Subject: Six-axis piezo stage for our alignment benches

Hello,

We build benches that align fibres, lenses and small optical dies. Operators now stack separate stages by hand, which is slow and too tall. We need one low six-axis piezo positioning stage, 150 a year, at a unit cost of about 8,000 euros without the controller.

One axis at a time, with the others centred, it should travel at least 35 mm end to end in X and Y and 20 mm in height, tilt 10 degrees each way about any level axis, and turn 15 degrees each way. Near the target it must make steps of 50 nm or finer. It carries a 4 N payload, not always central, plus 2 N of sideways cable pull at the platform's top. It must hold its pose with the power off.

Light passes up through the middle, so with the platform centred we need a clear 45 mm round path at every height. The platform must be at least 110 mm across, with its top no more than 85 mm above the table at mid-height. Nothing may sweep outside a 310 mm circle, our cables and plugs aside. One person lifts it on and off, so please stay under 2.5 kg.

It bolts to an optical table with M6 threads on a 25 mm grid. Our fixtures use M2 screws on a 15 mm grid. Our controller has six channels, each giving 0 to 100 V and reading differential sine and cosine signals. It connects by three cables with 21-way Micro-D plugs (MIL-DTL-83513), two channels to a cable.

The stage works in clean room air at 15 to 35 °C and moves about a fifth of the time.

Regards

**Design reasoning**

**What the bench asks of the mechanism**

The hard combination is 35 mm of travel, 50 nm steps and holding without power, all under 85 mm high and around an open middle. The platform and the parts that ride on the slopes weigh about 3 N, so with the payload the stage carries about 7 N.

**Three legs around the light path**

1. *Three legs, two drives in each.* Six stacked stages, each 11 mm high, with five 6 mm joining plates, a 9 mm base and a 7 mm platform, come to 112 mm. That is over the limit. Six telescopic struts could be lower, but they need twelve ball joints, each with its own play and cost. Three legs need three.

2. *What a leg does.* A driven radial slide carries a driven tangential slide, then a wedge with a free slide on its slope, then a ball under the platform. The rigid platform fixes the distances between the balls, so each free slide has only one possible place. Six drives fix six freedoms, and no return spring is needed.

3. *A 30 degree slope.* Moving all wedges inward lifts the platform by the travel times the tangent of the slope. With 42 mm of usable travel, 25 degrees gives 19.6 mm and misses the target; 30 degrees gives 24.2 mm. A steeper slope raises the guide's outer end and puts more of the weight on the drive.

4. *Load on a drive.* A central payload puts 7/3 × tan 30° = 1.3 N on each radial drive. With the whole payload over one ball it is (4 + 1) × tan 30° = 2.9 N. A 2 N side pull through the middle puts up to 2/3 × 2 = 1.3 N on one tangential drive; at the platform's rim it can add 2 × 62.5 / (3 × 52.2) = 0.8 N. A payload over one ball also pushes the platform sideways by 2.9 − 0.6 = 2.3 N, which adds 2/3 × 2.3 × cos 30° = 1.3 N. So with the platform centred the worst load on a drive is about 3.5 N.

**Guides that use their whole length**

5. *Crossed rollers between 60 mm rails.* A leaf flexure across a 30 mm wide slide would have to bend 17.5 mm each way, over half its own length. A cage moves half as far as its slide, so a 38 mm cage allows 2 × (60 − 38) = 44 mm between stops. The free slide must travel 44/cos 30° = 50.8 mm, so its cage has nine rollers instead of ten, is 34 mm long and allows 52 mm.

6. *Shared sections.* The cost aim decides this. All nine guides use the same side rail and centre rail, and all six driven slides use the same body. That makes 2,700 side rails, 1,350 centre rails and 900 bodies a year, each in one set-up family. The price is that the free slides' rails carry rebates they do not use.

7. *Taking out play.* Set screws in one wall push one side rail toward the rollers. The channel leaves 0.2 mm for this.

**A drive that steps, trims and holds**

8. *Stick-slip piezo drive.* A stack that stretches by 0.1% would have to be 35 m long to give 35 mm directly. A motor and screw bring backlash far above 50 nm. Here a 5 mm stack pushes a pad that carries the slide by friction, then snaps back and slips. Near the target, a steady voltage trims the last step. Left on, that trim would go with the power: 5 mm × 0.1% is 5 µm at 100 V, a hundred times the 50 nm step. So the buyer's controller must be set to end each alignment at 0 V: it drops the trim voltage fast, reads the scale and corrects with small steps until the slide stands on target without voltage.

9. *Friction force.* A 0.8 mm leaf spring, bent 0.6 mm, presses an alumina pad on an alumina strip with about 32 N. At a friction of 0.3 that holds 9.6 N, 2.7 times that load. The push is estimated at 6.4 N up to 5 kHz, still to be tested.

10. *Preload in the flexure.* The stack must stay in compression. Its window is 0.04 mm short, and eight beams of 0.2 mm give about 1.5 N/µm: 1.5 × 40 = 60 N. The window is held to 0.01 mm, so wire erosion cuts it after hardening.

11. *Heat.* A gap pad leads the stack's heat into the body. The estimate is 7 K of warming at quarter duty, to be tested.

12. *Position.* Each driven slide carries a glass scale with reference marks, read by a chip in the body's floor. Drive and sensor both sit in the 4.5 mm floor, so a driven stage stays 11 mm high.

**Ball joints without play**

13. *Ball, cone and fork.* Each 5 mm silicon nitride ball sits in a lapped 90 degree bronze cone. A 0.4 mm forked spring presses it there with about 9 N and follows wear. The post stands square to the slope, so the weight runs along it.

**Base, platform and wiring**

14. *Base.* It is 225 mm across and 9 mm thick. Its four M6 holes, 125 by 100 mm apart, lie outside the platform's edge and beside the legs, where a key reaches them from above. Pockets underneath save mass.

15. *Platform.* It is 125 mm across and 7 mm thick, with M2 threads on the 15 mm grid. Two threads over fork springs are blind, 4.3 mm deep.

16. *Leads.* They run in a covered ring duct to three sockets, one for each leg. The upper stage's lead hangs in a free loop that takes up the radial travel.

**Making 150 sets**

- Base, cover, platform, bodies, cross plates, wedges, carriers and keepers: aluminium 6061-T6, milled. It keeps the mass down, and 150 sets do not repay casting tools.
- Rails: 440C, milled and drilled, then hardened and ground, with a relief at the root of each vee.
- Flexures: 17-4PH, milled, hardened, wire-eroded.
- Posts and ball seats: turned, the seats' cones lapped.
- Fork springs, drive springs and post feet: laser-cut flat from strip.
- Friction pads and strips: fired alumina, lapped.
- Sensor boards: FR4, with parts on one side.
- Bought: roller cages, piezo stacks, scales, balls, thermal pads, cable sleeves, sockets, jackposts, dowels, screws and the earth lock washer.

**Putting it together**

1. Bond the stacks and pads into the flexures, and the strips and scales to the centre rails.
2. Fit drive, sensor board and leads into each stage body, then rails, cages, centre rail and end screws. Take out the play.
3. Join two stages with a cross plate and screw each pair to the base from below.
4. Fit the sockets, lay the leads, and fit the earth lug and cover.
5. Build the three ramps: wedge, free guide, carrier and foot.
6. On the upturned platform, fit seats, posts with balls, forks and keepers. Screw the posts into the ramps, held in a jig.
7. Set this head on the centred stages and drive six wedge screws from above. Reference and calibrate.

**Check against the brief**

- X and Y, 35 mm: met, 44 mm between stops and 42 mm in use.
- Height, 20 mm: met, 24.2 mm in use.
- Tilt, ±10°: met. The balls stand at 52.2 mm radius; 52.2 × sin 10° / tan 30° = 15.7 mm of radial travel, and 0.8 mm more as the ball moves inward, against 21 mm.
- Turn, ±15°: met. 52.2 × sin 15° = 13.5 mm of tangential travel against 21 mm.
- 50 nm steps: to be tested with the controller.
- Payload and side pull: holding is met by calculation with the platform centred, 9.6 N against about 3.5 N, powered or not; the loads at full tilt and turn are still to be worked out. The friction value and the 6.4 N push are to be tested.
- Unpowered hold: not yet met. The load stays up, and a slide that ends its alignment at 0 V has no trim voltage to lose. But the buyer's controller is still to be set so, and nothing yet shows that steps alone can bring all six slides finely onto the target at 0 V. Before release, a test must show this, and that the fine alignment then stays with the power off. A sudden power cut during trimming can still shift a slide by up to 5 µm, and that alignment must be repeated; whether the buyer can work with this is still to be asked.
- Light path, 45 mm: met. The openings in base, cover and platform are 50 mm, and at full inward travel the slides' end screws stay 80.5 − 30 − 2.1 − 22 = 26.4 mm from the axis.
- Platform, 110 mm: met, 125 mm.
- Height, 85 mm: met, 75 mm at mid-height.
- Sweep, 310 mm: met. A wedge corner reaches √(133² + 37²) = 138 mm, so 276 mm across.
- Mass, 2.5 kg: met, 2.17 kg.
- Table, fixtures and plugs: met, with M6 holes on the 25 mm grid, M2 threads on the 15 mm grid and three 21-way Micro-D sockets, two channels to each. The pin order, the reference signal and the sensors' 5 V supply must be agreed with the buyer.
- 15 to 35 °C: not yet shown. The rating is 10 to 40 °C, but a guide preload that survives it must be worked out, then tested at both ends.
- Clean room air, moving a fifth of the time: the 7 K estimate covers the duty. Particles from pads and rails are to be measured against the room's class, which the buyer must name.
- 8,000 euros: not costed; quotes are needed before release. Shared rails and bodies, three joints instead of twelve, and no casting tools serve it.

Trade-offs I accept:

- Height and sideways travel share the radial slides, so full travel is not available in both at once.
- Steel rails in aluminium change preload with temperature: 24 mm × 13 × 10⁻⁶ × 10 K is about 3 µm. The preload must be worked out to allow for it.
- The cages can creep; a full stroke centres them again.
- The rails are open to dust.
- The controller must drop the voltage in about 5 µs: slower loses thrust, and faster can unload the stack. That takes 70 nF × 100 V / 5 µs = 1.4 A per channel, which the buyer has yet to confirm.
- A cross stage comes off only with the base off the table.

design.py (build123d, millimetres) builds the pieces and their assembly, and ends with product, the parts list, where each made piece names the folder of its shop programs. Its other words: bodies: what moves as one, the first standing still; joins: how the copies of a body hold; joints: a tree, each at 0 in the pose drawn; stops: copies that meet at the end of a range; loops: pins that close a linkage; couples: gears, screws, belts and cables; order: each copy with the way it comes from, and how far; show: about six seconds of the product at work; carries: the load of its use; yearly: how many are made in a year; spec: the ratings, loads, sizes and flows of such a product; turn: leaves its place by turning; harnesses: wires and cables with their ends, holds and runs, cut to length; tolerances: datums, sizes and fits that matter, by piece. Part 1 of 2:

FILE: design.py
from math import cos, degrees, dist, radians, sin, sqrt, tan

from build123d import *


# Base and cover; their x axis follows the table's hole grid and points to the sockets
BASE_D, BASE_T, BASE_TURN, OPENING, EDGE = 225, 9, 20, 50, 0.5
LEG_ANGLES = (-60, 60, 180)
TABLE_HOLES = [(-50, -50), (-50, 50), (75, -50), (75, 50)]  # table holes M6 on the 25 grid
TABLE_BORE, TABLE_BORE_DEPTH = 11, 6
SEAT_DEPTH, SEAT_FROM, SEAT_W, SEAT_R = 0.5, 48, 30.2, 2.2
MOUNT_ANGLE, MOUNT_FROM, MOUNT_W = -120, 94, 43  # seat for an accessory post
MOUNT_M2 = [Vector(x, y, -SEAT_DEPTH).rotate(Axis.Z, MOUNT_ANGLE) for x in (97.5, 105.5) for y in (-17.5, 17.5)]
MOUNT_M3 = [Vector(102, y, -SEAT_DEPTH).rotate(Axis.Z, MOUNT_ANGLE) for y in (-10, 10)]
RIM_HOLES = [(101, -104), (101, -101), (101, -95.5), (103, -137.5), (107.5, -136.5), (73, 98)]  # radius, angle
RECESS_AT, RECESS_ANGLE, RECESS_L, RECESS_W = 99.5, -151, 33, 3
SOCKET_ANGLES = (-8, 22, 7)  # one socket for each leg
DUCT_IN, DUCT_OUT, DUCT_W, DUCT_R, DUCT_DEPTH = 28, 46, 8, 1.5, 6  # wiring duct
BAY_FROM, BAY_W, BAY_R, BAY_DEPTH, RIM_FLAT = 84, 18, 6, 7.5, 109  # room behind a socket
HOLLOWS, HOLLOW_FROM, HOLLOW_TO = [(100, 56), (155, 22)], 53, 92  # angle each way and width: they lighten the base
GROOVE_AT, GROOVE_FROM, GROOVE_R, GROOVE_DEPTH = 96, -25, 10, 3.5  # takes the upper lead under the leg
COVER_D, COVER_T, NOTCH_W, RELIEF_D, LEAD_SLOT_FROM = 124, 2.5, 31, 4, 40
COVER_HOLE = (55, 120)  # M2, to jack the cover off
TONGUE_ANGLE, TONGUE_SCREW_R = 21.5, 97  # each way from the middle socket
COVER_SCREWS = [(x, s * y) for x, y in ((-32, 37.5), (42.5, 25)) for s in (-1, 1)]
COVER_SCREWS += [Vector(TONGUE_SCREW_R, 0).rotate(Axis.Z, (a + SOCKET_ANGLES[2]) / 2) for a in SOCKET_ANGLES[:2]]
SOCKET_Z, SOCKET_PITCH, SOCKET_FLANGE, SOCKET_BACK = 5, 21.97, 2.4, 5  # Micro-D 21, MIL-DTL-83513
SOCKET_PINS = {str(i // 2 + 1 + i % 2 * 11): ((i - 10) * 1.27 / 2, 0.55 * (-1) ** i) for i in range(21)}
JACKPOST, JACKPOST_L, JACKPOST_HEX, JACKPOST_H = 2.18, 6, 3.2, 4.8  # 2-56 UNC, takes the plug's screws
EARTH_R, EARTH_ROOM, EARTH_W, EARTH_DEPTH = 66, (58, 91), 20, 4.5  # the earth lug lies on a lowered rib
EARTH_ANGLE = (SOCKET_ANGLES[0] + SOCKET_ANGLES[2]) / 2
LUG_T, WASHER_D, WASHER_BORE, WASHER_T = 0.8, 6, 3.2, 0.4  # DIN 6797 M3

# Screws: clearance holes, counterbores, thread pitches, countersinks
CLEAR = {1.6: 1.8, 2: 2.4, 2.5: 2.9, 3: 3.4, 6: 6.6}
BORE = {1.6: 3.4, 2.5: 5, 3: 6}
PITCH = {1.6: 0.35, 2: 0.4, JACKPOST: 0.454, 2.5: 0.45, 3: 0.5}
SINK = {2: 4.5, 3: 6.7}
GRIP, THREAD = 2, 4.8  # metal under a sunk head; depth of a blind thread
DOWEL, DOWEL_L, DOWEL_PLAY = 2, 6, 0.02  # two under each body set its direction

# Crossed-roller guide, its rails the same in all nine slides
LENGTH, WIDTH, FLOOR, WALL = 60, 30, 4.5, 3
RAIL_H, SIDE_W, CENTRE_W, RAISE = 6, 5.6, 11.2, 0.5
ADJUST = 0.2  # room beside a rail, which is pushed toward -y against its shoulder or its rollers
KEY_H = 0.5  # a centre rail stands so far into the slot of what it carries
ROLLER, ROLLER_PITCH, STAGE_ROLLERS, GUIDE_ROLLERS = 2, 3.6, 10, 9
ROLLER_L, CAGE_T, CAGE_H, POCKET_PLAY = 1.8, 0.5, 4.6, 0.04
CAGE_L, BUFFER_L, BUFFER_W = {STAGE_ROLLERS: 38, GUIDE_ROLLERS: 34}, 1, 1.8
RAIL_HOLES = (-22.5, -7.5, 7.5, 22.5)
RAIL_HOLE_Y, RAIL_HOLE_D, RAIL_BORE_DEPTH = 9.5, 2, 1.7  # these leave 1.2 of steel behind the raceway
END_Y, END_THREAD = 2.8, 3.7
ROOT_W, ROOT_AT = 0.5, 1.45  # grinding relief in the vee, from the rollers' middle
UNDERCUT, UNDERCUT_MID, UNDERCUT_EDGE = 0.2, 12, 2.5  # a body stands on two lands under its rails
STAGE_HOLES = [(x, y) for x in (-26.5, 26.5) for y in (-10, 10)]
GUIDE_HOLES = [(x, y) for x in (-7, 21) for y in (-3.2, 3.2)]
STAGE_DOWELS, GUIDE_DOWELS = [(-15, 10), (15, 10)], [(-10.5, 0), (25, 0)]
BODY_H, VEE_Z, CHANNEL = FLOOR + RAIL_H, FLOOR + RAIL_H / 2, WIDTH - 2 * WALL
STAGE_H, SIDE_Y = BODY_H + RAISE, (CHANNEL - SIDE_W) / 2
RAIL_TOP, CENTRE_H = STAGE_H + KEY_H, RAIL_H + KEY_H
ROLLER_Y = (CENTRE_W / 2 + SIDE_Y - SIDE_W / 2) / 2

POCKET_L, POCKET_W, POCKET_R, POCKET_Z, LEDGE_X, LEDGE_Z = 55, 14.8, 1.1, 1.2, 18, 2
TRACK_W, LEAD_Y, LEAD_Z, LEAD_W = 12, -5, 0.8, 3
STRIP_L, STRIP_W, STRIP_T, STRIP_Y, REBATE = 56, 3.5, 0.5, 3.75, 0.3  # strip and scale lie against ground shoulders
FLEX_X, FLEX_W, FLEX_T, FLEX_R, FLEX_Y = (-10, 27.3), 8.4, 2.2, 1, 3
STACK_L, STACK_W, STACK_SQUEEZE, STACK_LEAD_Z = 5, 2, 0.04, 1.4  # the window is short: 1.5 N/um gives 60 N of preload
WINDOW_TOLERANCE = 0.01
PAD_L, PAD_W, PAD_T, CROWN_R = 3.6, 1.4, 0.4, 25
BEAM, BEAM_PITCH, BAR, WIRE_R, NOSE_X, NOSE_W = 0.2, 1.2, 0.8, 0.15, (-3, -2.4), 3.8
SHANK_X, SHANK_T, HINGE_L, HINGE_T, LEAF_R = 4, 1.2, 4, 0.4, 0.5
FLANK_X, FLANK_Y, FLANK_R, TAIL_DROP = 3, 3.1, 3.5, 0.1  # shank, root and tail keep clear of the side rail
SPRING_X, SPRING_T = 3.3, 0.8  # the frame bends its tip down by 0.6
NOTCH_L, NOTCH_DEPTH, ROOT_HOLES, ROOT_SCREW_Z = 3, 0.6, [(20.4, 0), (25.4, 0)], 0.4
THERMAL_L, THERMAL_W, THERMAL_T = 4.5, 3, 1.25  # 24 K/W from stack to body: 7 K at quarter duty, 27 K without pause
STRIP_Z, ROOT_Z = FLOOR + RAISE + REBATE - STRIP_T, LEDGE_Z + SPRING_T
FLEX_Z, STACK_X = STRIP_Z - PAD_T - FLEX_T, NOSE_X[0] - STACK_L / 2
WINDOW_Y, GAP, HEAD_END = FLEX_W / 2 - BAR, BEAM_PITCH - BEAM, (3 * BEAM_PITCH + BEAM) / 2
FLEX_WINDOWS = [(NOSE_X[0] - STACK_L + STACK_SQUEEZE, -WINDOW_Y, NOSE_X[0], WINDOW_Y), (HEAD_END, -WINDOW_Y, HEAD_END + GAP, WINDOW_Y),
                *[(i * BEAM_PITCH - GAP / 2, s * PAD_W / 2, i * BEAM_PITCH + GAP / 2, s * WINDOW_Y) for i in (-1, 0, 1) for s in (-1, 1)]]
NOSE_SLITS = [(x, s * w / 2, -HEAD_END, s * WINDOW_Y) for x, w in ((STACK_X, NOSE_W), (NOSE_X[1], PAD_W)) for s in (-1, 1)]
RELIEFS = [(SHANK_X, SHANK_T), (LEDGE_X - HINGE_L, HINGE_T)]  # from here to the root the flexure is so thick

# Read head: the board lies against the pocket's wall and ledge, its chip under the middle of the scale
BOARD = [(-19, -POCKET_W / 2), (LEDGE_X, -POCKET_W / 2), (LEDGE_X, -1.5), (-10.6, -1.5), (-10.6, 7), (-19, 7)]
BOARD_T, BOARD_R, HEAD_AT, PAD_PITCH, STACK_PITCH = 0.8, 1.3, (2, -STRIP_Y), 1.3, 1.8
NETS = {"DRIVE": "orange", "RETURN": "grey", "GND": "black", "REF": "violet",
        "COS-": "brown", "COS+": "green", "SIN-": "white", "SIN+": "yellow", "+5V": "red"}
AMPS = {"DRIVE": 0.25, "RETURN": 0.25, "GND": 0.03, "+5V": 0.03}  # the drive: 70 nF through 100 V at 20 kHz, a quarter of the time
CABLES = [("AWG36 FEP micro coax", 0.8, "drive", "DRIVE", "RETURN"), *[("2x0.014 twisted pair flex cable", 0.7, "board", f"{n}-", f"{n}+") for n in ("COS", "SIN")]]
LEAD_PADS = {net: (-17, -6.3 + i * PAD_PITCH) for i, net in enumerate(NETS)}
SIGNALS = list(NETS)[2:]
STACK_PADS = {net: (STACK_X + s * STACK_PITCH / 2, -6.1) for net, s in (("DRIVE", -1), ("RETURN", 1))}

# Leads, in the stages' order: side of the socket, radius in the duct, way round to it
LANES = [(1, 33.5, 1), (-1, 33.5, -1), (1, 31, -1), (-1, 38, 1), (1, 38, -1), (-1, 31, 1)]
LEAD_D, GROMMET_D, GROMMET_L, GROMMET_BORE, DUCT_HOLD = 2.5, 3.2, 4, 2.4, 55
LOOP, LOOP_WAY = 57, [(-47, 20), (-35, 11)]  # the free loop of an upper stage's lead

# Leg
RADIAL_R, CROSS_R, CROSS_T, CORNER_R = 80.5, 89.5, 6, 3.5
SLOPE, GUIDE_R, GUIDE_Z = 30, 82.5, 47.5  # middle of the inclined guide's underside
RADIAL_Z = BASE_T - SEAT_DEPTH
CROSS_Z = RADIAL_Z + STAGE_H + CROSS_T
WEDGE_Z, WEDGE_TOE, WEDGE_BACK = CROSS_Z + STAGE_H, -13, 111
SIDE_HOLES, SIDE_HOLE_D, BACK_HOLE_D, BACK_HOLE_Z, BACK_PITCH, HOLE_DEPTH = [(103.5, 55.5), (107, 53.5)], 2.5, 1.6, 55.5, 7.5, 3
HOLLOW_X, HOLLOW_L, HOLLOW_W, HOLLOW_DEPTH = 7, 22, 23, 8.5  # lightens the wedge
ON_SLOPE = Pos(GUIDE_R, 0, GUIDE_Z) * Rot(0, -SLOPE, 0)
UPRIGHT = ON_SLOPE.inverse()  # the leg's axes, seen from the slope
HEEL = (UPRIGHT * Pos(CROSS_R + WIDTH / 2, 0, WEDGE_Z)).position
WEDGE_HOLES = [  # place, diameter: for tie-downs and alignment targets
    *[(UPRIGHT * Pos(r, s * WIDTH / 2, z) * Rot(-90 * s, 0, 0), SIDE_HOLE_D) for r, z in SIDE_HOLES for s in (-1, 1)],
    *[(UPRIGHT * Pos(WEDGE_BACK, s * BACK_PITCH, BACK_HOLE_Z) * Rot(0, 90, 0), BACK_HOLE_D) for s in (-1, 0, 1)],
    *[(Pos(LENGTH / 2, s * BACK_PITCH, -2) * Rot(0, 90, 0), BACK_HOLE_D) for s in (-1, 1)]]
CARRIER_X, CARRIER_W, CARRIER_H = (-29, 11.5), 11, 6
STEP_X, STEP_H, CARRIER_HOLES, CARRIER_HOLE_Z = (-19, -2.5), 9.5, (-18, -7), 2.2
CARRIER_SCREWS, WEDGE_SCREWS = RAIL_HOLES[::2], RAIL_HOLES[::3]
FOOT_W, FOOT_T, FOOT_R, FOOT_HOLE, FOOT_SCREWS = 9, 1.5, 1, 3.2, [(-5, -2), (-5, 2)]
POST_X, POST_D, POST_BARREL, FOOT_EYE = -15.5, 5, 5.5, (-10.5, 0)

# Ball joint
POST_CONE, POST_H, NECK_D, STUD, STUD_L, TOMMY_D = 8, 11.2, 1.8, 3, 5.5, 1.6
GLUE_PLAY, LEAD_IN, FORK_THREAD = 0.04, 0.3, 4.3
POST_PROFILE = [(STUD / 2 - LEAD_IN, -STUD_L), (STUD / 2, LEAD_IN - STUD_L), (STUD / 2, 0),
                (POST_D / 2, 0), (POST_D / 2, POST_BARREL), (NECK_D / 2, POST_CONE), (NECK_D / 2, POST_H)]
BALL_D, CUP_D, CUP_H, CUP_BORE, CUP_MOUTH, CUP_VENT, CUP_DEPTH = 5, 8, 5, 5.2, 4, 3, 5.5
FORK_X, FORK_W, FORK_T, FORK_SLOT, FORK_SCREWS = (-19, 3), 12, 0.4, 4, [(-15.5, -2.8), (-15.5, 2.8)]
FLARE_X, FLARE_W = 0.5, 7  # the slot opens beyond the ball, so that the neck clears it wherever the slides go
KEEPER_X, KEEPER_T, KEEPER_GAP = (-13, -2), 2.5, 0.7  # between these places the fork is free to bend
BALL_R, _, BALL_Z = (ON_SLOPE * Pos(POST_X, 0, RAIL_TOP + STEP_H + FOOT_T + POST_H)).position

# Platform
PLATFORM_D, PLATFORM_T, HEIGHT, VENT_D, GRID = 125, 7, 75, 2.5, 15
PLATFORM_Z = HEIGHT - PLATFORM_T
CUP_Z = PLATFORM_Z + CUP_DEPTH - CUP_H
COLLAR_H = BALL_Z + BALL_D / sqrt(2) - CUP_MOUTH / 2 - CUP_Z  # up to the 90 degree seat
PAYLOAD_HOLES = [(i * GRID, (j + 0.5) * GRID) for i in range(-3, 4) for j in range(-4, 4) if 4 < i * i + (j + 0.5) ** 2 < 16]
PAYLOAD_HOLES += [(i * x, j * y) for x, y in ((59, 7.5), (54, 21), (7.5, 59)) for i in (-1, 1) for j in (-1, 1)]
BLIND_HOLES = [(-GRID, s * 2.5 * GRID) for s in (-1, 1)]  # these two lie over forks
OPEN_HOLES = [hole for hole in PAYLOAD_HOLES if hole not in BLIND_HOLES]
ON_FLOOR, FROM_LEFT = (Align.CENTER, Align.CENTER, Align.MIN), (Align.MIN, Align.CENTER)


def polar(r, angle):
    return r * cos(radians(angle)), r * sin(radians(angle))


def blind(d, depth, tapped=True, point=140):
    """A blind hole below z = 0 with its drill point; under a thread or a reamed seat the core runs two pitches on."""
    pitch = PITCH[d] if tapped else 0
    core, floor = (d - pitch) / 2, -depth - 2 * pitch
    with BuildPart(mode=Mode.PRIVATE) as hole:
        with BuildSketch(Plane.XZ):
            Polygon((0, 0), (0, floor - core / tan(radians(point / 2))), (core, floor), (core, 0), align=None)
            Rectangle(d / 2, depth, align=(Align.MIN, Align.MAX))
        revolve(axis=Axis.Z)
    return hole.part


def base_outline():
    with BuildSketch(mode=Mode.PRIVATE) as plan:
        Circle(BASE_D / 2)
        with Locations(*[Rot(0, 0, a) * Pos(RIM_FLAT, 0) for a in SOCKET_ANGLES]):
            Rectangle(BASE_T, BASE_D, align=FROM_LEFT, mode=Mode.SUBTRACT)
    return plan.sketch


def duct_outline():
    with BuildSketch(mode=Mode.PRIVATE) as plan:
        Circle(DUCT_OUT)
        with Locations(*[Rot(0, 0, a) for a in SOCKET_ANGLES]):
            SlotOverall(BAY_FROM + DUCT_W, DUCT_W, align=FROM_LEFT)
        fillet(plan.vertices().filter_by_position(Axis.X, DUCT_IN, DUCT_OUT).filter_by(lambda v: abs(v.Y) > 0.1), DUCT_R)
        Circle(DUCT_IN, mode=Mode.SUBTRACT)
    return plan.sketch


def groove_line():
    with BuildLine(mode=Mode.PRIVATE) as path:
        FilletPolyline((GROOVE_AT, GROOVE_FROM), (GROOVE_AT, 0), (DUCT_OUT - LEAD_W, 0), radius=GROOVE_R)
    return path.wire()


def make_base():
    outline, duct, groove = base_outline(), duct_outline(), Face(groove_line().offset_2d(LEAD_W / 2))
    m2, m3, unc, seat = blind(2, THREAD), blind(3, THREAD), blind(JACKPOST, THREAD), blind(DOWEL, DOWEL_L / 2)
    with BuildPart() as base:
        extrude(outline, BASE_T)
        Hole(OPENING / 2)
        chamfer(base.edges().filter_by(Plane.XY), EDGE)
        with BuildSketch(Plane.XY.offset(BASE_T)):
            for angle, start, width in [(a, SEAT_FROM, SEAT_W) for a in LEG_ANGLES] + [(MOUNT_ANGLE, MOUNT_FROM, MOUNT_W)]:
                with PolarLocations(start, 1, angle):
                    RectangleRounded(BASE_D / 2, width, SEAT_R, align=FROM_LEFT)
            with PolarLocations(RECESS_AT, 1, RECESS_ANGLE):
                SlotOverall(RECESS_L, RECESS_W, rotation=90)
        extrude(amount=-SEAT_DEPTH, mode=Mode.SUBTRACT)
        extrude(Pos(0, 0, BASE_T) * duct, -DUCT_DEPTH, mode=Mode.SUBTRACT)
        with BuildSketch(Plane.XY.offset(BASE_T)), Locations(*[Rot(0, 0, a) * Pos(BAY_FROM, 0) for a in SOCKET_ANGLES]):
            RectangleRounded(BASE_D / 2, BAY_W, BAY_R, align=FROM_LEFT)
        extrude(amount=-BAY_DEPTH, mode=Mode.SUBTRACT)
        with BuildSketch(Plane.XY.offset(BASE_T)), PolarLocations(EARTH_ROOM[0], 1, EARTH_ANGLE):
            RectangleRounded(EARTH_ROOM[1] - EARTH_ROOM[0], EARTH_W, BAY_R, align=FROM_LEFT)
        extrude(amount=-EARTH_DEPTH, mode=Mode.SUBTRACT)
        with BuildSketch():
            for angle, width in HOLLOWS:
                with Locations(*[Rot(0, 0, s * angle) * Pos(HOLLOW_FROM, 0) for s in (-1, 1)]):
                    RectangleRounded(HOLLOW_TO - HOLLOW_FROM, width, BAY_R, align=FROM_LEFT)
        extrude(amount=DUCT_DEPTH, mode=Mode.SUBTRACT)
        with Locations(polar(EARTH_R, EARTH_ANGLE)):
            Hole(3 / 2)
        for angle in LEG_ANGLES:
            extrude(Pos(0, 0, BASE_T) * Rot(0, 0, angle) * groove, GROOVE_DEPTH, dir=(0, 0, -1), mode=Mode.SUBTRACT)
            with Locations(Rot(0, 0, angle) * Pos(RADIAL_R, 0) * Rot(180, 0, 0)), Locations(*STAGE_HOLES):
                CounterBoreHole(CLEAR[2.5] / 2, BORE[2.5] / 2, RADIAL_Z - GRIP)
            with Locations(Rot(0, 0, angle) * Pos(RADIAL_R, 0, RADIAL_Z)), Locations(*STAGE_DOWELS):
                add(seat, mode=Mode.SUBTRACT)
        with Locations((0, 0, BASE_T)):
            with Locations(*TABLE_HOLES):
                CounterBoreHole(CLEAR[6] / 2, TABLE_BORE / 2, TABLE_BORE_DEPTH)
            with Locations(*COVER_SCREWS, *MOUNT_M3):
                add(m3, mode=Mode.SUBTRACT)
            with Locations(*[polar(*hole) for hole in RIM_HOLES], *MOUNT_M2):
                add(m2, mode=Mode.SUBTRACT)
        with Locations(*[Rot(0, 0, a) * Pos(RIM_FLAT, 0, SOCKET_Z) * Rot(0, 90, 0) for a in SOCKET_ANGLES]), GridLocations(0, SOCKET_PITCH, 1, 2):
            add(unc, mode=Mode.SUBTRACT)
    return base.part


def cover_outline():
    with BuildSketch(mode=Mode.PRIVATE) as plan:
        Polygon((0, 0), *[polar(BASE_D, SOCKET_ANGLES[2] + s * TONGUE_ANGLE) for s in (-1, 1)], align=None)
        with Locations(Rot(0, 0, 180)):
            Circle(RIM_FLAT - 1, mode=Mode.INTERSECT)
            Circle(COVER_D / 2)
        fillet(plan.vertices().filter_by_position(Axis.X, 0, RIM_FLAT), CORNER_R)
        with PolarLocations(SEAT_FROM, 3, LEG_ANGLES[0]):
            Rectangle(WIDTH, NOTCH_W, align=FROM_LEFT, mode=Mode.SUBTRACT)
            with Locations((0.5, 0)), GridLocations(0, NOTCH_W - 2, 1, 2):
                Circle(RELIEF_D / 2, mode=Mode.SUBTRACT)
            with Locations((0, LEAD_Y)):
                SlotCenterToCenter(2 * (SEAT_FROM - LEAD_SLOT_FROM), RELIEF_D, mode=Mode.SUBTRACT)
    return plan.sketch


def make_cover():
    outline = cover_outline()
    with BuildPart() as cover:
        extrude(outline, COVER_T)
        Hole(OPENING / 2)
        chamfer(cover.edges().group_by(Axis.Z)[-1], EDGE)
        with Locations((0, 0, COVER_T)), Locations(*COVER_SCREWS):
            CounterSinkHole(CLEAR[3] / 2, SINK[3] / 2, counter_sink_angle=90)
        with Locations(polar(*COVER_HOLE)):
            Hole(2 / 2)
    return cover.part


def make_platform():
    m2 = blind(2, FORK_THREAD)
    with BuildPart() as platform:
        Cylinder(PLATFORM_D / 2, PLATFORM_T, align=ON_FLOOR)
        Hole(OPENING / 2)
        chamfer(platform.edges().filter_by(GeomType.CIRCLE), EDGE)
        with Locations(*OPEN_HOLES):
            Hole(2 / 2)
        with Locations((0, 0, PLATFORM_T)), Locations(*BLIND_HOLES):
            add(m2, mode=Mode.SUBTRACT)
        with PolarLocations(BALL_R, 3), Locations(Rot(180, 0, 0)):
            CounterBoreHole(VENT_D / 2, CUP_D / 2, CUP_DEPTH)
            with Locations(*FORK_SCREWS):
                add(m2, mode=Mode.SUBTRACT)
    return platform.part


def channel(dowels):
    """What the driven and the free slide's bodies share: rail seats, rail threads, dowel holes, and set screws in one wall."""
    with BuildPart(mode=Mode.PRIVATE) as body:
        Box(LENGTH, WIDTH, BODY_H, align=ON_FLOOR)
        with Locations((0, ADJUST / 2, FLOOR)):
            Box(LENGTH, CHANNEL + ADJUST, RAIL_H, align=ON_FLOOR, mode=Mode.SUBTRACT)
        with GridLocations(0, WIDTH - UNDERCUT_EDGE, 1, 2):
            Box(LENGTH, UNDERCUT_EDGE, UNDERCUT, align=ON_FLOOR, mode=Mode.SUBTRACT)
        with Locations(*[(x, s * RAIL_HOLE_Y) for x in RAIL_HOLES for s in (-1, 1)]):
            Hole(1.6 / 2)
        with Locations(*dowels):
            Hole((DOWEL + DOWEL_PLAY) / 2)
        with Locations(*[Pos(x, WIDTH / 2, VEE_Z) * Rot(-90, 0, 0) for x in RAIL_HOLES]):
            Hole(2 / 2, WALL)
    return body.part


def make_stage_body():
    blank = channel(STAGE_DOWELS)
    with BuildPart() as body:
        add(blank)
        Box(LENGTH, UNDERCUT_MID, UNDERCUT, align=ON_FLOOR, mode=Mode.SUBTRACT)
        with Locations((0, 0, FLOOR - STRIP_T)):
            Box(LENGTH, TRACK_W, STRIP_T, align=ON_FLOOR, mode=Mode.SUBTRACT)
        for z, end in ((LEDGE_Z, POCKET_L / 2), (POCKET_Z, LEDGE_X)):
            with BuildSketch(Plane.XY.offset(z)), Locations((-POCKET_L / 2, 0)):
                RectangleRounded(POCKET_L / 2 + end, POCKET_W, POCKET_R, align=FROM_LEFT)
            extrude(amount=FLOOR, mode=Mode.SUBTRACT)
        with BuildSketch(Plane.XY.offset(LEAD_Z)), Locations((-LENGTH / 2, LEAD_Y)):
            SlotCenterToCenter(4 * LEAD_W, LEAD_W)
        extrude(amount=FLOOR, mode=Mode.SUBTRACT)
        with Locations(*STAGE_HOLES):
            Hole(2.5 / 2)
        with Locations(*[Pos(x, FLEX_Y + y) * Rot(180, 0, 0) for x, y in ROOT_HOLES]):
            CounterSinkHole(CLEAR[2] / 2, SINK[2] / 2 + ROOT_SCREW_Z, counter_sink_angle=90)
    return body.part


def make_guide_body():
    blank = channel(GUIDE_DOWELS)
    with BuildPart() as body:
        add(blank)
        with Locations((0, 0, FLOOR)), Locations(*GUIDE_HOLES):
            CounterBoreHole(CLEAR[2.5] / 2, BORE[2.5] / 2, FLOOR - GRIP)
    return body.part


def rail(width, height, vees, vee_z, end_holes):
    """A bar with a 90 degree vee round each row of rollers, and threads for the end screws."""
    m25 = blind(2.5, END_THREAD)
    with BuildPart(mode=Mode.PRIVATE) as bar:
        with BuildSketch(Plane.YZ):
            Rectangle(width, height, align=(Align.CENTER, Align.MIN))
            with Locations(*[(y, vee_z) for y in vees]):
                Rectangle(ROLLER, ROLLER, rotation=45, mode=Mode.SUBTRACT)
                Rectangle(2 * ROOT_AT, ROOT_W, mode=Mode.SUBTRACT)
        extrude(amount=LENGTH / 2, both=True)
        with Locations(*[Pos(s * LENGTH / 2, y, vee_z) * Rot(0, 90 * s, 0) for s in (-1, 1) for y in end_holes]):
            add(m25, mode=Mode.SUBTRACT)
    return bar.part


def make_side_rail():
    blank = rail(SIDE_W, RAIL_H, [ROLLER_Y - SIDE_Y], RAIL_H / 2, [0])
    with BuildPart() as side:
        add(blank)
        with Locations(*[(x, RAIL_HOLE_Y - SIDE_Y, RAIL_H) for x in RAIL_HOLES]):
            CounterBoreHole(RAIL_HOLE_D / 2, BORE[1.6] / 2, RAIL_BORE_DEPTH)
    return side.part


def make_centre_rail():
    blank = rail(CENTRE_W, CENTRE_H, [-ROLLER_Y, ROLLER_Y], RAIL_H / 2 - RAISE, [-END_Y, END_Y])
    with BuildPart() as centre:
        add(blank)
        with Locations(*[(x, 0) for x in RAIL_HOLES]):
            Hole(3 / 2)
        with GridLocations(0, 2 * STRIP_Y + STRIP_W, 1, 2):
            Box(LENGTH, 2 * STRIP_W, REBATE, align=ON_FLOOR, mode=Mode.SUBTRACT)
    return centre.part


def roller_place(rollers, i=0):
    """The i-th roller from the middle of a cage; their axes cross in turn."""
    return Pos((i + rollers // 2 - (rollers - 1) / 2) * ROLLER_PITCH, 0) * Rot(45 * (-1) ** i, 0, 0)


def make_roller():
    with BuildPart() as roller:
        Cylinder(ROLLER / 2, ROLLER_L)
    return roller.part


def make_cage(rollers):
    # The middle roller turns in its pocket; the others are drawn in one with the cage
    with BuildPart() as cage:
        Box(CAGE_L[rollers], CAGE_T, CAGE_H)
        with GridLocations(CAGE_L[rollers] - BUFFER_L, 0, 2, 1):  # the end screws meet these, not the rollers
            Box(BUFFER_L, BUFFER_W, BUFFER_W, rotation=(45, 0, 0))
        with Locations(*[roller_place(rollers, i - rollers // 2) for i in range(rollers) if i != rollers // 2]):
            Cylinder(ROLLER / 2, ROLLER_L)
        with Locations(roller_place(rollers)):
            Cylinder((ROLLER + POCKET_PLAY) / 2, ROLLER_L + POCKET_PLAY, mode=Mode.SUBTRACT)
    return cage.part


def drive_outline(start):
    with BuildSketch(mode=Mode.PRIVATE) as plan, Locations((start, 0)):
        RectangleRounded(FLEX_X[1] - start, FLEX_W, FLEX_R, align=FROM_LEFT)
    return plan.sketch


def flexure_outline():
    blank = drive_outline(FLEX_X[0])
    with BuildSketch(mode=Mode.PRIVATE) as plan:
        add(blank)
        with Locations((FLANK_X, FLANK_Y + FLANK_R)):
            SlotOverall(LENGTH, 2 * FLANK_R, align=FROM_LEFT, mode=Mode.SUBTRACT)
    return plan.sketch


def make_flexure():
    """The head hangs on eight beams, which preload the stack: a jig pushes the nose's shoulders back while the stack is bonded in.
    The frame rocks on the hinge, and the spring under its cross bar lifts the pad against the strip.
    With the runner out, the side rail catches the frame beside the head, where it doesn't bend the stack."""
    outline = flexure_outline()
    with BuildPart() as flexure:
        with BuildSketch():
            add(outline)
            for x0, y0, x1, y1 in FLEX_WINDOWS + NOSE_SLITS:
                with Locations((x0, (y0 + y1) / 2)):
                    RectangleRounded(x1 - x0, abs(y1 - y0), WIRE_R, align=FROM_LEFT, mode=Mode.SUBTRACT)
        extrude(amount=FLEX_T)
        with BuildSketch(Plane.XZ):
            for x, thick in RELIEFS:
                with Locations((x, 0)):
                    RectangleRounded(LEDGE_X - x, 2 * (FLEX_T - thick), LEAF_R, align=FROM_LEFT)
            with Locations((LEDGE_X, 0)):
                Rectangle(FLEX_X[1], ROOT_Z - FLEX_Z, align=Align.MIN)
            with Locations((STACK_X, 0), (STACK_X, FLEX_T)):  # the leads leave by one notch; the other keeps the pull central
                RectangleRounded(NOTCH_L, 2 * NOTCH_DEPTH, LEAF_R)
            with Locations((FLEX_X[0], FLEX_T - TAIL_DROP)):
                Rectangle(STACK_X - FLEX_X[0], TAIL_DROP, align=Align.MIN)
        extrude(amount=FLEX_W, both=True, mode=Mode.SUBTRACT)
        with Locations(*ROOT_HOLES):
            Hole(2 / 2)
    return flexure.part


def make_drive_spring():
    """Drawn flat, 0.6 into the flexure's cross bar: 43 N there at 670 MPa, and 32 N at the pad."""
    outline = drive_outline(SPRING_X)
    with BuildPart() as spring:
        extrude(outline, SPRING_T)
        with Locations(*ROOT_HOLES):
            Hole(CLEAR[2] / 2)
    return spring.part


def make_thermal_pad():
    with BuildPart() as pad:
        Box(THERMAL_L, THERMAL_W, THERMAL_T, align=ON_FLOOR)
    return pad.part


def make_stack():
    with BuildPart() as stack:
        Box(STACK_L, STACK_W, STACK_W)
    return stack.part


def make_friction_pad():
    """Lapped to a crown, so that it bears near its middle however the frame leans."""
    with BuildPart() as pad:
        Box(PAD_L, PAD_W, 2 * PAD_T, align=ON_FLOOR)
        with Locations((0, 0, PAD_T - CROWN_R)):
            Sphere(CROWN_R, rotation=(90, 0, 0), mode=Mode.INTERSECT)
    return pad.part


def make_strip():
    with BuildPart() as strip:
        Box(STRIP_L, STRIP_W, STRIP_T, align=ON_FLOOR)
    return strip.part


def make_sensor_board():
    with BuildPart() as board:
        with BuildSketch() as plan:
            Polygon(*BOARD, align=None)
            fillet(plan.vertices(), BOARD_R)
        extrude(amount=BOARD_T)
    return board.part


def cross_outline():
    with BuildSketch(mode=Mode.PRIVATE) as plan:
        Rectangle(LENGTH, WIDTH)
        with Locations((CROSS_R - RADIAL_R, 0)):
            Rectangle(WIDTH, LENGTH)
        fillet(plan.vertices().sort_by_distance((CROSS_R - RADIAL_R, 0))[:4], CORNER_R)
    return plan.sketch


def make_cross_plate():
    outline, seat = cross_outline(), blind(DOWEL, DOWEL_L / 2)
    with BuildPart() as plate:
        extrude(outline, CROSS_T)
        with Locations((0, ADJUST / 2)):
            Box(LENGTH, CENTRE_W + ADJUST, KEY_H, align=ON_FLOOR, mode=Mode.SUBTRACT)
        with Locations(*[(x, 0, CROSS_T) for x in RAIL_HOLES]):
            CounterBoreHole(CLEAR[3] / 2, BORE[3] / 2, CROSS_T - KEY_H - GRIP)
        with Locations(Pos(CROSS_R - RADIAL_R, 0, CROSS_T) * Rot(0, 0, 90)), Locations(*STAGE_DOWELS):
            add(seat, mode=Mode.SUBTRACT)
        with Locations(Pos(CROSS_R - RADIAL_R, 0) * Rot(180, 0, 90)), Locations(*STAGE_HOLES):
            CounterBoreHole(CLEAR[2.5] / 2, BORE[2.5] / 2, CROSS_T - GRIP)
    return plate.part


def wedge_outline():
    with BuildSketch(mode=Mode.PRIVATE) as plan:
        with Locations((WEDGE_TOE, 0)):
            Rectangle(HEEL.X - WEDGE_TOE, LENGTH, align=FROM_LEFT)
            Rectangle(LENGTH / 2 - WEDGE_TOE, WIDTH, align=FROM_LEFT)
        fillet(plan.vertices().sort_by_distance((HEEL.X, 0))[:2], CORNER_R)
    return plan.sketch


def make_wedge():
    """Drawn with its slope on z = 0."""
    outline, m25, seat = wedge_outline(), blind(2.5, THREAD), blind(DOWEL, DOWEL_L / 2)
    holes = [place * blind(d, HOLE_DEPTH, tapped=False, point=118) for place, d in WEDGE_HOLES]
    with BuildPart() as wedge:
        extrude(outline, HEEL.Z)
        split(bisect_by=Plane(UPRIGHT * Pos(0, 0, WEDGE_Z)))
        split(bisect_by=Plane(UPRIGHT * Pos(WEDGE_BACK, 0) * Rot(0, -90, 0)))
        with BuildSketch(), Locations((HOLLOW_X, 0)):
            RectangleRounded(HOLLOW_L, HOLLOW_W, CORNER_R)
        extrude(amount=-HOLLOW_DEPTH, mode=Mode.SUBTRACT)
        with Locations(*GUIDE_HOLES):
            add(m25, mode=Mode.SUBTRACT)
        with Locations(*GUIDE_DOWELS):
            add(seat, mode=Mode.SUBTRACT)
        with Locations(UPRIGHT * Pos(CROSS_R - ADJUST / 2, 0, WEDGE_Z)):
            Box(CENTRE_W + ADJUST, LENGTH, 2 * KEY_H, mode=Mode.SUBTRACT)
        with Locations(*[UPRIGHT * Pos(CROSS_R, y, WEDGE_Z + WIDTH) for y in WEDGE_SCREWS]):
            CounterBoreHole(CLEAR[3] / 2, BORE[3] / 2, WIDTH - GRIP)
        add(holes, mode=Mode.SUBTRACT)
    return wedge.part


def make_carrier():
    m16, m3 = blind(1.6, END_THREAD), blind(STUD, THREAD)
    with BuildPart() as carrier:
        with BuildSketch(Plane.XZ):
            for (x0, x1), height in ((CARRIER_X, CARRIER_H), (STEP_X, STEP_H)):
                with Locations((x0, 0)):
                    Rectangle(x1 - x0, height, align=Align.MIN)
            with Locations(*[(x, CARRIER_HOLE_Z) for x in CARRIER_HOLES]):
                Circle(BACK_HOLE_D / 2, mode=Mode.SUBTRACT)
        extrude(amount=CARRIER_W / 2, both=True)
        with Locations(*[(x, 0, CARRIER_H) for x in CARRIER_SCREWS]):
            CounterBoreHole(CLEAR[3] / 2, BORE[3] / 2, CARRIER_H - GRIP)
        with Locations((0, 0, STEP_H)), Locations(*FOOT_SCREWS):
            add(m16, mode=Mode.SUBTRACT)
        with Locations((POST_X, 0, STEP_H)):
            add(m3, mode=Mode.SUBTRACT)
    return carrier.part


def make_post_foot():
    with BuildPart() as foot:
        with BuildSketch(), Locations((STEP_X[0], 0)):
            RectangleRounded(STEP_X[1] - STEP_X[0], FOOT_W, FOOT_R, align=FROM_LEFT)
        extrude(amount=FOOT_T)
        with Locations(*FOOT_SCREWS, FOOT_EYE):
            Hole(CLEAR[1.6] / 2)
        with Locations((POST_X, 0)):
            Hole(FOOT_HOLE / 2)
    return foot.part


def make_post():
    with BuildPart() as post:
        with BuildSketch(Plane.XZ):
            Polygon((0, -STUD_L), *POST_PROFILE, (0, POST_H), align=None)
        revolve(axis=Axis.Z)
        with Locations(Pos(0, 0, POST_BARREL / 2) * Rot(90, 0, 0)):
            Hole(TOMMY_D / 2)
    return post.part


def make_ball():
    with BuildPart() as ball:
        Sphere(BALL_D / 2)
        Cylinder((NECK_D + GLUE_PLAY) / 2, BALL_D, align=(Align.CENTER, Align.CENTER, Align.MAX), mode=Mode.SUBTRACT)
    return ball.part


def make_ball_seat():
    """The cone centres the ball; the collar round it takes a knock from the side."""
    with BuildPart() as seat:
        Cylinder((CUP_D - GLUE_PLAY) / 2, CUP_H, align=ON_FLOOR)
        chamfer(seat.edges().filter_by(GeomType.CIRCLE), LEAD_IN)
        Cylinder(CUP_BORE / 2, COLLAR_H, align=ON_FLOOR, mode=Mode.SUBTRACT)
        with Locations(Pos(0, 0, COLLAR_H) * Rot(180, 0, 0)):
            CounterSinkHole(CUP_VENT / 2, CUP_MOUTH / 2, counter_sink_angle=90)
    return seat.part


def make_fork_spring():
    with BuildPart() as fork:
        with BuildSketch():
            with Locations((FORK_X[0], 0)):
                RectangleRounded(FORK_X[1] - FORK_X[0], FORK_W, FOOT_R, align=FROM_LEFT)
            with Locations((-FORK_SLOT, 0)):
                SlotOverall(FORK_W, FORK_SLOT, align=FROM_LEFT, mode=Mode.SUBTRACT)
            flare = [(FLARE_X, FORK_SLOT / 2), (FORK_X[1], FLARE_W / 2)]
            Polygon(*[(x, -y) for x, y in flare], *flare[::-1], align=None, mode=Mode.SUBTRACT)
        extrude(amount=FORK_T)
        with Locations(*FORK_SCREWS):
            Hole(CLEAR[2] / 2)
    return fork.part


def make_fork_keeper():
    """Clamps the fork, and backs it when the platform is pulled."""
    with BuildPart() as keeper:
        with BuildSketch(Plane.XZ), Locations((FORK_X[0], -KEEPER_T)):
            for x, height in zip(KEEPER_X, (KEEPER_T, KEEPER_T - KEEPER_GAP)):
                Rectangle(x - FORK_X[0], height, align=Align.MIN)
        extrude(amount=FORK_W / 2, both=True)
        with Locations(Pos(0, 0, -KEEPER_T) * Rot(180, 0, 0)), Locations(*FORK_SCREWS):
            CounterSinkHole(CLEAR[2] / 2, SINK[2] / 2, counter_sink_angle=90)
    return keeper.part


def make_grommet():
    with BuildPart() as grommet:
        Cylinder(GROMMET_D / 2, GROMMET_L)
        Hole(GROMMET_BORE / 2)
    return grommet.part


def make_socket():
    # Shell, insulator and contacts are drawn as one
    with BuildPart() as socket:
        with BuildSketch(Plane.YZ):
            RectangleRounded(27.5, 7.8, 1)
            with GridLocations(SOCKET_PITCH, 0, 2, 1):
                Circle(CLEAR[2] / 2, mode=Mode.SUBTRACT)
        extrude(amount=SOCKET_FLANGE)
        with BuildSketch(Plane.YZ):
            RectangleRounded(17.4, 6.8, 1)
        extrude(amount=-SOCKET_BACK)
        with BuildSketch(Plane.YZ.offset(SOCKET_FLANGE)) as shell:
            Trapezoid(17.8, 6.3, 80)
            fillet(shell.vertices(), 2)
        extrude(amount=5)
        with BuildSketch(Plane.YZ.offset(SOCKET_FLANGE + 5)), Locations(*SOCKET_PINS.values()):
            Circle(0.35)
        extrude(amount=-3, mode=Mode.SUBTRACT)
    return socket.part


def make_jackpost():
    with BuildPart() as jackpost:
        with BuildSketch():
            RegularPolygon(JACKPOST_HEX / 2, 6, major_radius=False)
        extrude(amount=JACKPOST_H)
        Cylinder(JACKPOST / 2, JACKPOST_L, align=(Align.CENTER, Align.CENTER, Align.MAX))
        with Locations((0, 0, JACKPOST_H)):
            Hole(JACKPOST / 2, END_THREAD)
    return jackpost.part


def make_lock_washer():
    # Drawn without its teeth
    with BuildPart() as washer:
        Cylinder(WASHER_D / 2, WASHER_T, align=ON_FLOOR)
        Hole(WASHER_BORE / 2)
    return washer.part


def make_dowel():
    with BuildPart() as dowel:
        Cylinder(DOWEL / 2, DOWEL_L, align=ON_FLOOR)
        chamfer(dowel.edges().filter_by(GeomType.CIRCLE), DOWEL / 10)
    return dowel.part


def make_screw(d, length, head="cap"):
    """ISO 4762 cap, ISO 7045 pan, ISO 10642 sunk or ISO 4026 set screw."""
    across, key = {1.6: (3, 1.5), 2: (3.8, 1.5), 2.5: (4.5, 2), 3: (5.5, 2.5)}[d]
    top = {"cap": d, "pan": 2.1}.get(head, 0)
    with BuildPart() as screw:
        Cylinder(d / 2, length, align=(Align.CENTER, Align.CENTER, Align.MAX))
        if head == "sunk":
            Cone(d / 2, SINK[d] / 2, (SINK[d] - d) / 2, align=(Align.CENTER, Align.CENTER, Align.MAX))
        elif top:
            Cylinder(d if head == "pan" else across / 2, top, align=ON_FLOOR)
            fillet(screw.edges().group_by(Axis.Z)[-1], 1.1 if head == "pan" else d / 10)
        with BuildSketch(Plane.XY.offset(top)):
            if head == "pan":
                Rectangle(d, d / 4)
                Rectangle(d / 4, d)
            else:
                RegularPolygon({"cap": key, "sunk": 0.65 * d, "set": 0.45 * d}[head] / 2, 6, major_radius=False)
        extrude(amount=-d / 2, mode=Mode.SUBTRACT)
    return screw.part


# Places. Slides 0 to 2 are radial, 3 to 5 tangential, 6 to 8 inclined; each runs along its own x
BASE, FLIP = Rot(0, 0, BASE_TURN), Rot(180, 0, 0)
LEGS = [BASE * Rot(0, 0, angle) for angle in LEG_ANGLES]
RADIAL = [leg * Pos(RADIAL_R, 0, RADIAL_Z) for leg in LEGS]
TANGENTIAL = [leg * Pos(CROSS_R, 0, CROSS_Z) * Rot(0, 0, 90) for leg in LEGS]
INCLINED = [leg * ON_SLOPE for leg in LEGS]
STAGES = RADIAL + TANGENTIAL
SLIDES = STAGES + INCLINED
DRIVES = [stage * Pos(0, FLEX_Y, FLEX_Z) for stage in STAGES]
ROWS = [Pos(0, s * ROLLER_Y, VEE_Z) for s in (-1, 1)]
FEET = [guide * Pos(0, 0, RAIL_TOP + STEP_H) for guide in INCLINED]
BALLS = [foot * Pos(POST_X, 0, FOOT_T + POST_H) for foot in FEET]
FORKS = [leg * Pos(BALL_R, 0, PLATFORM_Z - FORK_T) for leg in LEGS]
SOCKETS = [BASE * Rot(0, 0, angle) * Pos(RIM_FLAT, 0, SOCKET_Z) for angle in SOCKET_ANGLES]
EARTH = BASE * Pos(*polar(EARTH_R, EARTH_ANGLE), BASE_T - EARTH_DEPTH)
GROMMETS = [stage * Pos((GROMMET_L - LENGTH) / 2, LEAD_Y, LEAD_Z + LEAD_W / 2) * Rot(0, -90, 0) for stage in STAGES]
GROMMETS += [leg * Pos(GROOVE_AT, -(WIDTH + GROMMET_L) / 2, BASE_T - GROOVE_DEPTH + LEAD_W / 2) * Rot(-90, 0, 0) for leg in LEGS]


def at(piece, frames, *places):
    """A copy at each place in each frame."""
    return [frame * place * piece for frame in frames for place in places or [Pos()]]


def ends(y):
    return [Pos(s * LENGTH / 2, side * y, VEE_Z) * Rot(0, 90 * s, 0) for s in (-1, 1) for side in (-1, 1)]

if __name__ == "__main__":
    assembly = Compound(children=[
        BASE * make_base(),  # Base-1
        BASE * Pos(0, 0, BASE_T) * make_cover(),  # Cover-1
        *at(make_screw(3, 6, "sunk"), [BASE], *[Pos(x, y, BASE_T + COVER_T) for x, y, *_ in COVER_SCREWS]),  # Cover screw
        *at(make_socket(), SOCKETS),  # Socket
        *at(make_jackpost(), SOCKETS, *[Pos(SOCKET_FLANGE, s * SOCKET_PITCH / 2) * Rot(0, 90, 0) for s in (-1, 1)]),  # Jackpost
        EARTH * make_lock_washer(),  # Earth lock washer-1
        EARTH * Pos(0, 0, WASHER_T + LUG_T) * make_screw(3, 5),  # Earth screw-1
        *at(make_stage_body(), STAGES),  # Stage body
        *at(make_screw(2.5, 6), STAGES, *[Pos(x, y, -GRIP) * FLIP for x, y in STAGE_HOLES]),  # Body screw
        *at(make_guide_body(), INCLINED),  # Guide body
        *at(make_screw(2.5, 6), INCLINED, *[Pos(x, y, GRIP) for x, y in GUIDE_HOLES]),  # Body screw
        *at(make_dowel(), STAGES, *[Pos(x, y, -DOWEL_L / 2) for x, y in STAGE_DOWELS]),  # Dowel
        *at(make_dowel(), INCLINED, *[Pos(x, y, -DOWEL_L / 2) for x, y in GUIDE_DOWELS]),  # Dowel
        *at(make_side_rail(), SLIDES, *[Rot(0, 0, a) * Pos(0, SIDE_Y, FLOOR) for a in (180, 0)]),  # Side rail
        *at(make_screw(1.6, 8), SLIDES, *[Pos(x, s * RAIL_HOLE_Y, BODY_H - RAIL_BORE_DEPTH) for s in (-1, 1) for x in RAIL_HOLES]),  # Rail screw
        *at(make_screw(2, 3, "set"), SLIDES, *[Pos(x, WIDTH / 2, VEE_Z) * Rot(-90, 0, 0) for x in RAIL_HOLES]),  # Rail set screw
        *at(make_centre_rail(), SLIDES, Pos(0, 0, FLOOR + RAISE)),  # Centre rail
        *at(make_screw(2.5, 3, "pan"), SLIDES, *ends(SIDE_Y), *ends(END_Y)),  # End screw
        *at(make_cage(STAGE_ROLLERS), STAGES, *ROWS),  # Stage roller cage
        *at(make_roller(), STAGES, *[row * roller_place(STAGE_ROLLERS) for row in ROWS]),  # Stage roller
        *at(make_cage(GUIDE_ROLLERS), INCLINED, *ROWS),  # Guide roller cage
        *at(make_roller(), INCLINED, *[row * roller_place(GUIDE_ROLLERS) for row in ROWS]),  # Guide roller
        *at(make_flexure(), DRIVES),  # Flexure
        *at(make_screw(2, 4, "sunk"), STAGES, *[Pos(x, FLEX_Y + y, ROOT_SCREW_Z) * FLIP for x, y in ROOT_HOLES]),  # Flexure screw
        *at(make_stack(), DRIVES, Pos(STACK_X, 0, FLEX_T / 2)),  # Piezo stack
        *at(make_drive_spring(), STAGES, Pos(0, FLEX_Y, LEDGE_Z)),  # Drive spring
        *at(make_thermal_pad(), STAGES, Pos(STACK_X, FLEX_Y, POCKET_Z)),  # Thermal pad
        *at(make_friction_pad(), DRIVES, Pos(0, 0, FLEX_T)),  # Friction pad
        *at(make_strip(), STAGES, Pos(0, STRIP_Y, STRIP_Z)),  # Friction strip
        *at(make_strip(), STAGES, Pos(0, -STRIP_Y, STRIP_Z)),  # Scale
        *at(make_sensor_board(), STAGES, Pos(0, 0, POCKET_Z)),  # Sensor board
        *at(make_grommet(), GROMMETS),  # Grommet
        *at(make_cross_plate(), RADIAL, Pos(0, 0, STAGE_H)),  # Cross plate
        *at(make_screw(3, 6), RADIAL, *[Pos(x, 0, RAIL_TOP + GRIP) for x in RAIL_HOLES]),  # Plate screw
        *at(make_wedge(), INCLINED),  # Wedge
        *at(make_screw(3, 6), TANGENTIAL, *[Pos(x, 0, RAIL_TOP + GRIP) for x in WEDGE_SCREWS]),  # Wedge screw
        *at(make_carrier(), INCLINED, Pos(0, 0, RAIL_TOP)),  # Carrier
        *at(make_screw(3, 6), INCLINED, *[Pos(x, 0, RAIL_TOP + GRIP) for x in CARRIER_SCREWS]),  # Carrier screw
        *at(make_post_foot(), FEET),  # Post foot
        *at(make_screw(1.6, 4), FEET, *[Pos(x, y, FOOT_T) for x, y in FOOT_SCREWS]),  # Foot screw
        *at(make_post(), FEET, Pos(POST_X, 0, FOOT_T)),  # Post
        *at(make_ball(), BALLS),  # Ball
        *at(make_ball_seat(), LEGS, Pos(BALL_R, 0, CUP_Z)),  # Ball seat
        *at(make_fork_spring(), FORKS),  # Fork spring
        *at(make_fork_keeper(), FORKS),  # Fork keeper
        *at(make_screw(2, 6, "sunk"), FORKS, *[Pos(x, y, -KEEPER_T) * FLIP for x, y in FORK_SCREWS]),  # Fork screw
        LEGS[1] * Pos(0, 0, PLATFORM_Z) * make_platform(),  # Platform-1
    ])

SLIDE_NAMES = [f"{kind} {k}" for kind in ("radial", "tangential", "inclined") for k in (1, 2, 3)]


def copies(k, *pieces, each=1):
    """The names of the k-th set of copies of each piece."""
    return [f"{piece}-{k * each + i + 1}" for piece in pieces for i in range(each)]


def point(frame, *xyz):
    return list((frame * Pos(*xyz)).position)


def way(frame, *xyz):
    return list((frame * Pos(*xyz)).position - frame.position)


def cages(g, part="roller cage"):
    return copies(g % 6, f"{'Stage' if g < 6 else 'Guide'} {part}", each=2)


def fixed(g):
    """What stays with the body of slide g."""
    drive = copies(g, "Stage body", "Flexure", "Piezo stack", "Drive spring", "Thermal pad", "Friction pad", "Sensor board", "Grommet")
    own = drive + copies(g, "Flexure screw", each=2) if g < 6 else copies(g - 6, "Guide body")
    return (own + copies(g, "Side rail", "Dowel", each=2) + copies(g, "Body screw", "Rail set screw", each=4)
            + copies(g, "Rail screw", each=8) + copies(g, "End screw", each=8)[:4])


def moving(g):
    """What rides on the centre rail of slide g."""
    k, own = g % 3, copies(g, "Centre rail") + copies(g, "End screw", each=8)[4:]
    if g >= 6:
        return own + copies(k, "Carrier", "Post foot", "Post", "Ball") + copies(k, "Carrier screw", "Foot screw", each=2)
    load = copies(k, "Cross plate") + copies(k, "Plate screw", each=4) if g < 3 else copies(k, "Wedge") + copies(k, "Wedge screw", each=2)
    return own + copies(g, "Friction strip", "Scale") + load + fixed(g + 3)


bodies = {"frame": ["Base-1"], "platform": ["Platform-1", *copies(0, "Ball seat", "Fork spring", "Fork keeper", each=3), *copies(0, "Fork screw", each=6)]}
joints, stops, couples = [], [], []
for g, (name, frame) in enumerate(zip(SLIDE_NAMES, SLIDES)):
    rollers = STAGE_ROLLERS if g < 6 else GUIDE_ROLLERS
    reach, screws, rolling = LENGTH - CAGE_L[rollers], copies(g, "End screw", each=8), {"drive": name, "friction": True, "planet": True}
    slide = {"type": "slide", "on": SLIDE_NAMES[g - 3] if g >= 3 else "frame", "at": point(frame, 0, 0, VEE_Z), "axis": way(frame, 1, 0, 0)}
    friction = {"holds_by": copies(g, "Friction pad", "Friction strip")} if g < 6 else {}
    bodies[name] = moving(g)
    joints.append({"name": name, "moves": name, "range": [-reach, reach], **slide, **friction})
    stops += [{"joint": name, "at": s * reach, "between": [screws[5 - s], cages(g)[0]]} for s in (-1, 1)]
    for side, (cage, roller, side_rail) in enumerate(zip(cages(g), cages(g, "roller"), copies(g, "Side rail", each=2))):
        row, wheel, axle = f"{name} cage {side + 1}", f"{name} roller {side + 1}", frame * ROWS[side] * roller_place(rollers)
        bodies[row], bodies[wheel] = [cage], [roller]
        joints += [{"name": row, "moves": row, "range": [-reach / 2, reach / 2], **slide},
                   {"name": wheel, "type": "hinge", "on": row, "moves": wheel, "at": point(axle, 0, 0, 0), "axis": way(axle, 0, 0, 2 * side - 1)}]
        stops += [{"joint": row, "at": s * reach / 2, "between": [cage, screws[1 + s + side]]} for s in (-1, 1)]
        couples += [{"follows": row, "ratio": 0.5, "between": [roller, side_rail], **rolling},
                    {"follows": wheel, "ratio": degrees(1 / ROLLER), "between": [roller, f"Centre rail-{g + 1}"], **rolling}]


def put(names, frame, *side, far=15):
    return {"put": names, "from": way(frame, *side or (0, 0, 1)), "travel": far}


def drive_steps(g):
    """A stage body with its drive and sensor, and its centre rail with strip and scale."""
    frame = SLIDES[g]
    return [
        {"put": copies(g, "Stage body")}, put(copies(g, "Drive spring", "Thermal pad"), frame),
        {"group": f"drive {g + 1}", "steps": [{"put": copies(g, "Flexure")}, put(copies(g, "Piezo stack", "Friction pad"), frame)]},
        put([f"@drive {g + 1}"], frame), put(copies(g, "Flexure screw", each=2), frame, 0, 0, -1), put(copies(g, "Sensor board", "Grommet"), frame),
        {"group": f"runner {g + 1}", "steps": [{"put": copies(g, "Centre rail")}, put(copies(g, "Friction strip", "Scale"), frame, 0, 0, -1)]}]


def rail_steps(g):
    # The runner goes in with one rail backed off and the drive held down by its nose, never its tail; that rail's screws are tightened after its set screws
    frame, screws = SLIDES[g], copies(g, "End screw", each=8)
    return [
        put(copies(g, "Side rail", each=2), frame), put(copies(g, "Rail screw", each=8), frame),
        put(cages(g) + cages(g, "roller"), frame, 1, 0, 0, far=LENGTH),
        put([f"@runner {g + 1}"] if g < 6 else copies(g, "Centre rail"), frame, 1, 0, 0, far=LENGTH + 10),
        put(screws[0:2] + screws[4:6], frame, -1, 0, 0), put(screws[2:4] + screws[6:8], frame, 1, 0, 0),
        put(copies(g, "Rail set screw", each=4), frame, 0, 1, 0)]


def leg_steps(k):
    """Each cross stage is a unit with its own socket; it is screwed down before its leads are laid."""
    return [
        {"group": f"upper stage {k + 1}", "steps": drive_steps(k + 3) + rail_steps(k + 3)},
        {"group": f"cross stage {k + 1}", "steps": [
            *drive_steps(k), *rail_steps(k),
            {"group": f"plate {k + 1}", "steps": [{"put": copies(k, "Cross plate")}, put(copies(k + 3, "Dowel", each=2), BASE)]},
            put([f"@plate {k + 1}"], BASE), put(copies(k, "Plate screw", each=4), BASE),
            put([f"@upper stage {k + 1}"], BASE), put(copies(k + 3, "Body screw", each=4), BASE, 0, 0, -1)]},
        put(copies(k + 6, "Grommet"), BASE), put([f"@cross stage {k + 1}"], BASE, far=40), put(copies(k, "Body screw", each=4), BASE, 0, 0, -1),
        # The socket is soldered and sleeved clear of the base, and drops into its open bay with its leads
        put(copies(k, "Socket"), BASE), put(copies(k, "Jackpost", each=2), SOCKETS[k], 1, 0, 0)]


def head_steps():
    """The ball joints are built on the upturned platform, with the fork screws driven straight down. A jig holds the ramps
    while each post is screwed into its carrier by the tommy hole, its ball turning in the seat, and until the head is on the stages."""
    steps = [{"put": ["Platform-1"]}, put(copies(0, "Ball seat", each=3), BASE, 0, 0, -1)]
    for k, leg in enumerate(LEGS):
        steps += [{"group": f"post {k + 1}", "steps": [{"put": copies(k, "Post")}, put(copies(k, "Ball"), INCLINED[k])]},
                  put([f"@post {k + 1}"], BASE, 0, 0, -1), put(copies(k, "Fork spring"), leg, -1, 0, 0),
                  put(copies(k, "Fork keeper"), leg, -1, 0, 0), put(copies(k, "Fork screw", each=2), BASE, 0, 0, -1)]
    for k, guide in enumerate(INCLINED):
        steps += [{"group": f"ramp {k + 1}", "steps": [
            {"put": copies(k, "Wedge")}, put(copies(k + 6, "Dowel", each=2), guide),
            put(copies(k, "Guide body"), guide), put(copies(k + 6, "Body screw", each=4), guide), *rail_steps(k + 6),
            put(copies(k, "Carrier"), guide), put(copies(k, "Carrier screw", each=2), guide),
            put(copies(k, "Post foot"), guide), put(copies(k, "Foot screw", each=2), guide)]}, put([f"@ramp {k + 1}"], guide, 0, 0, -1)]
    return steps
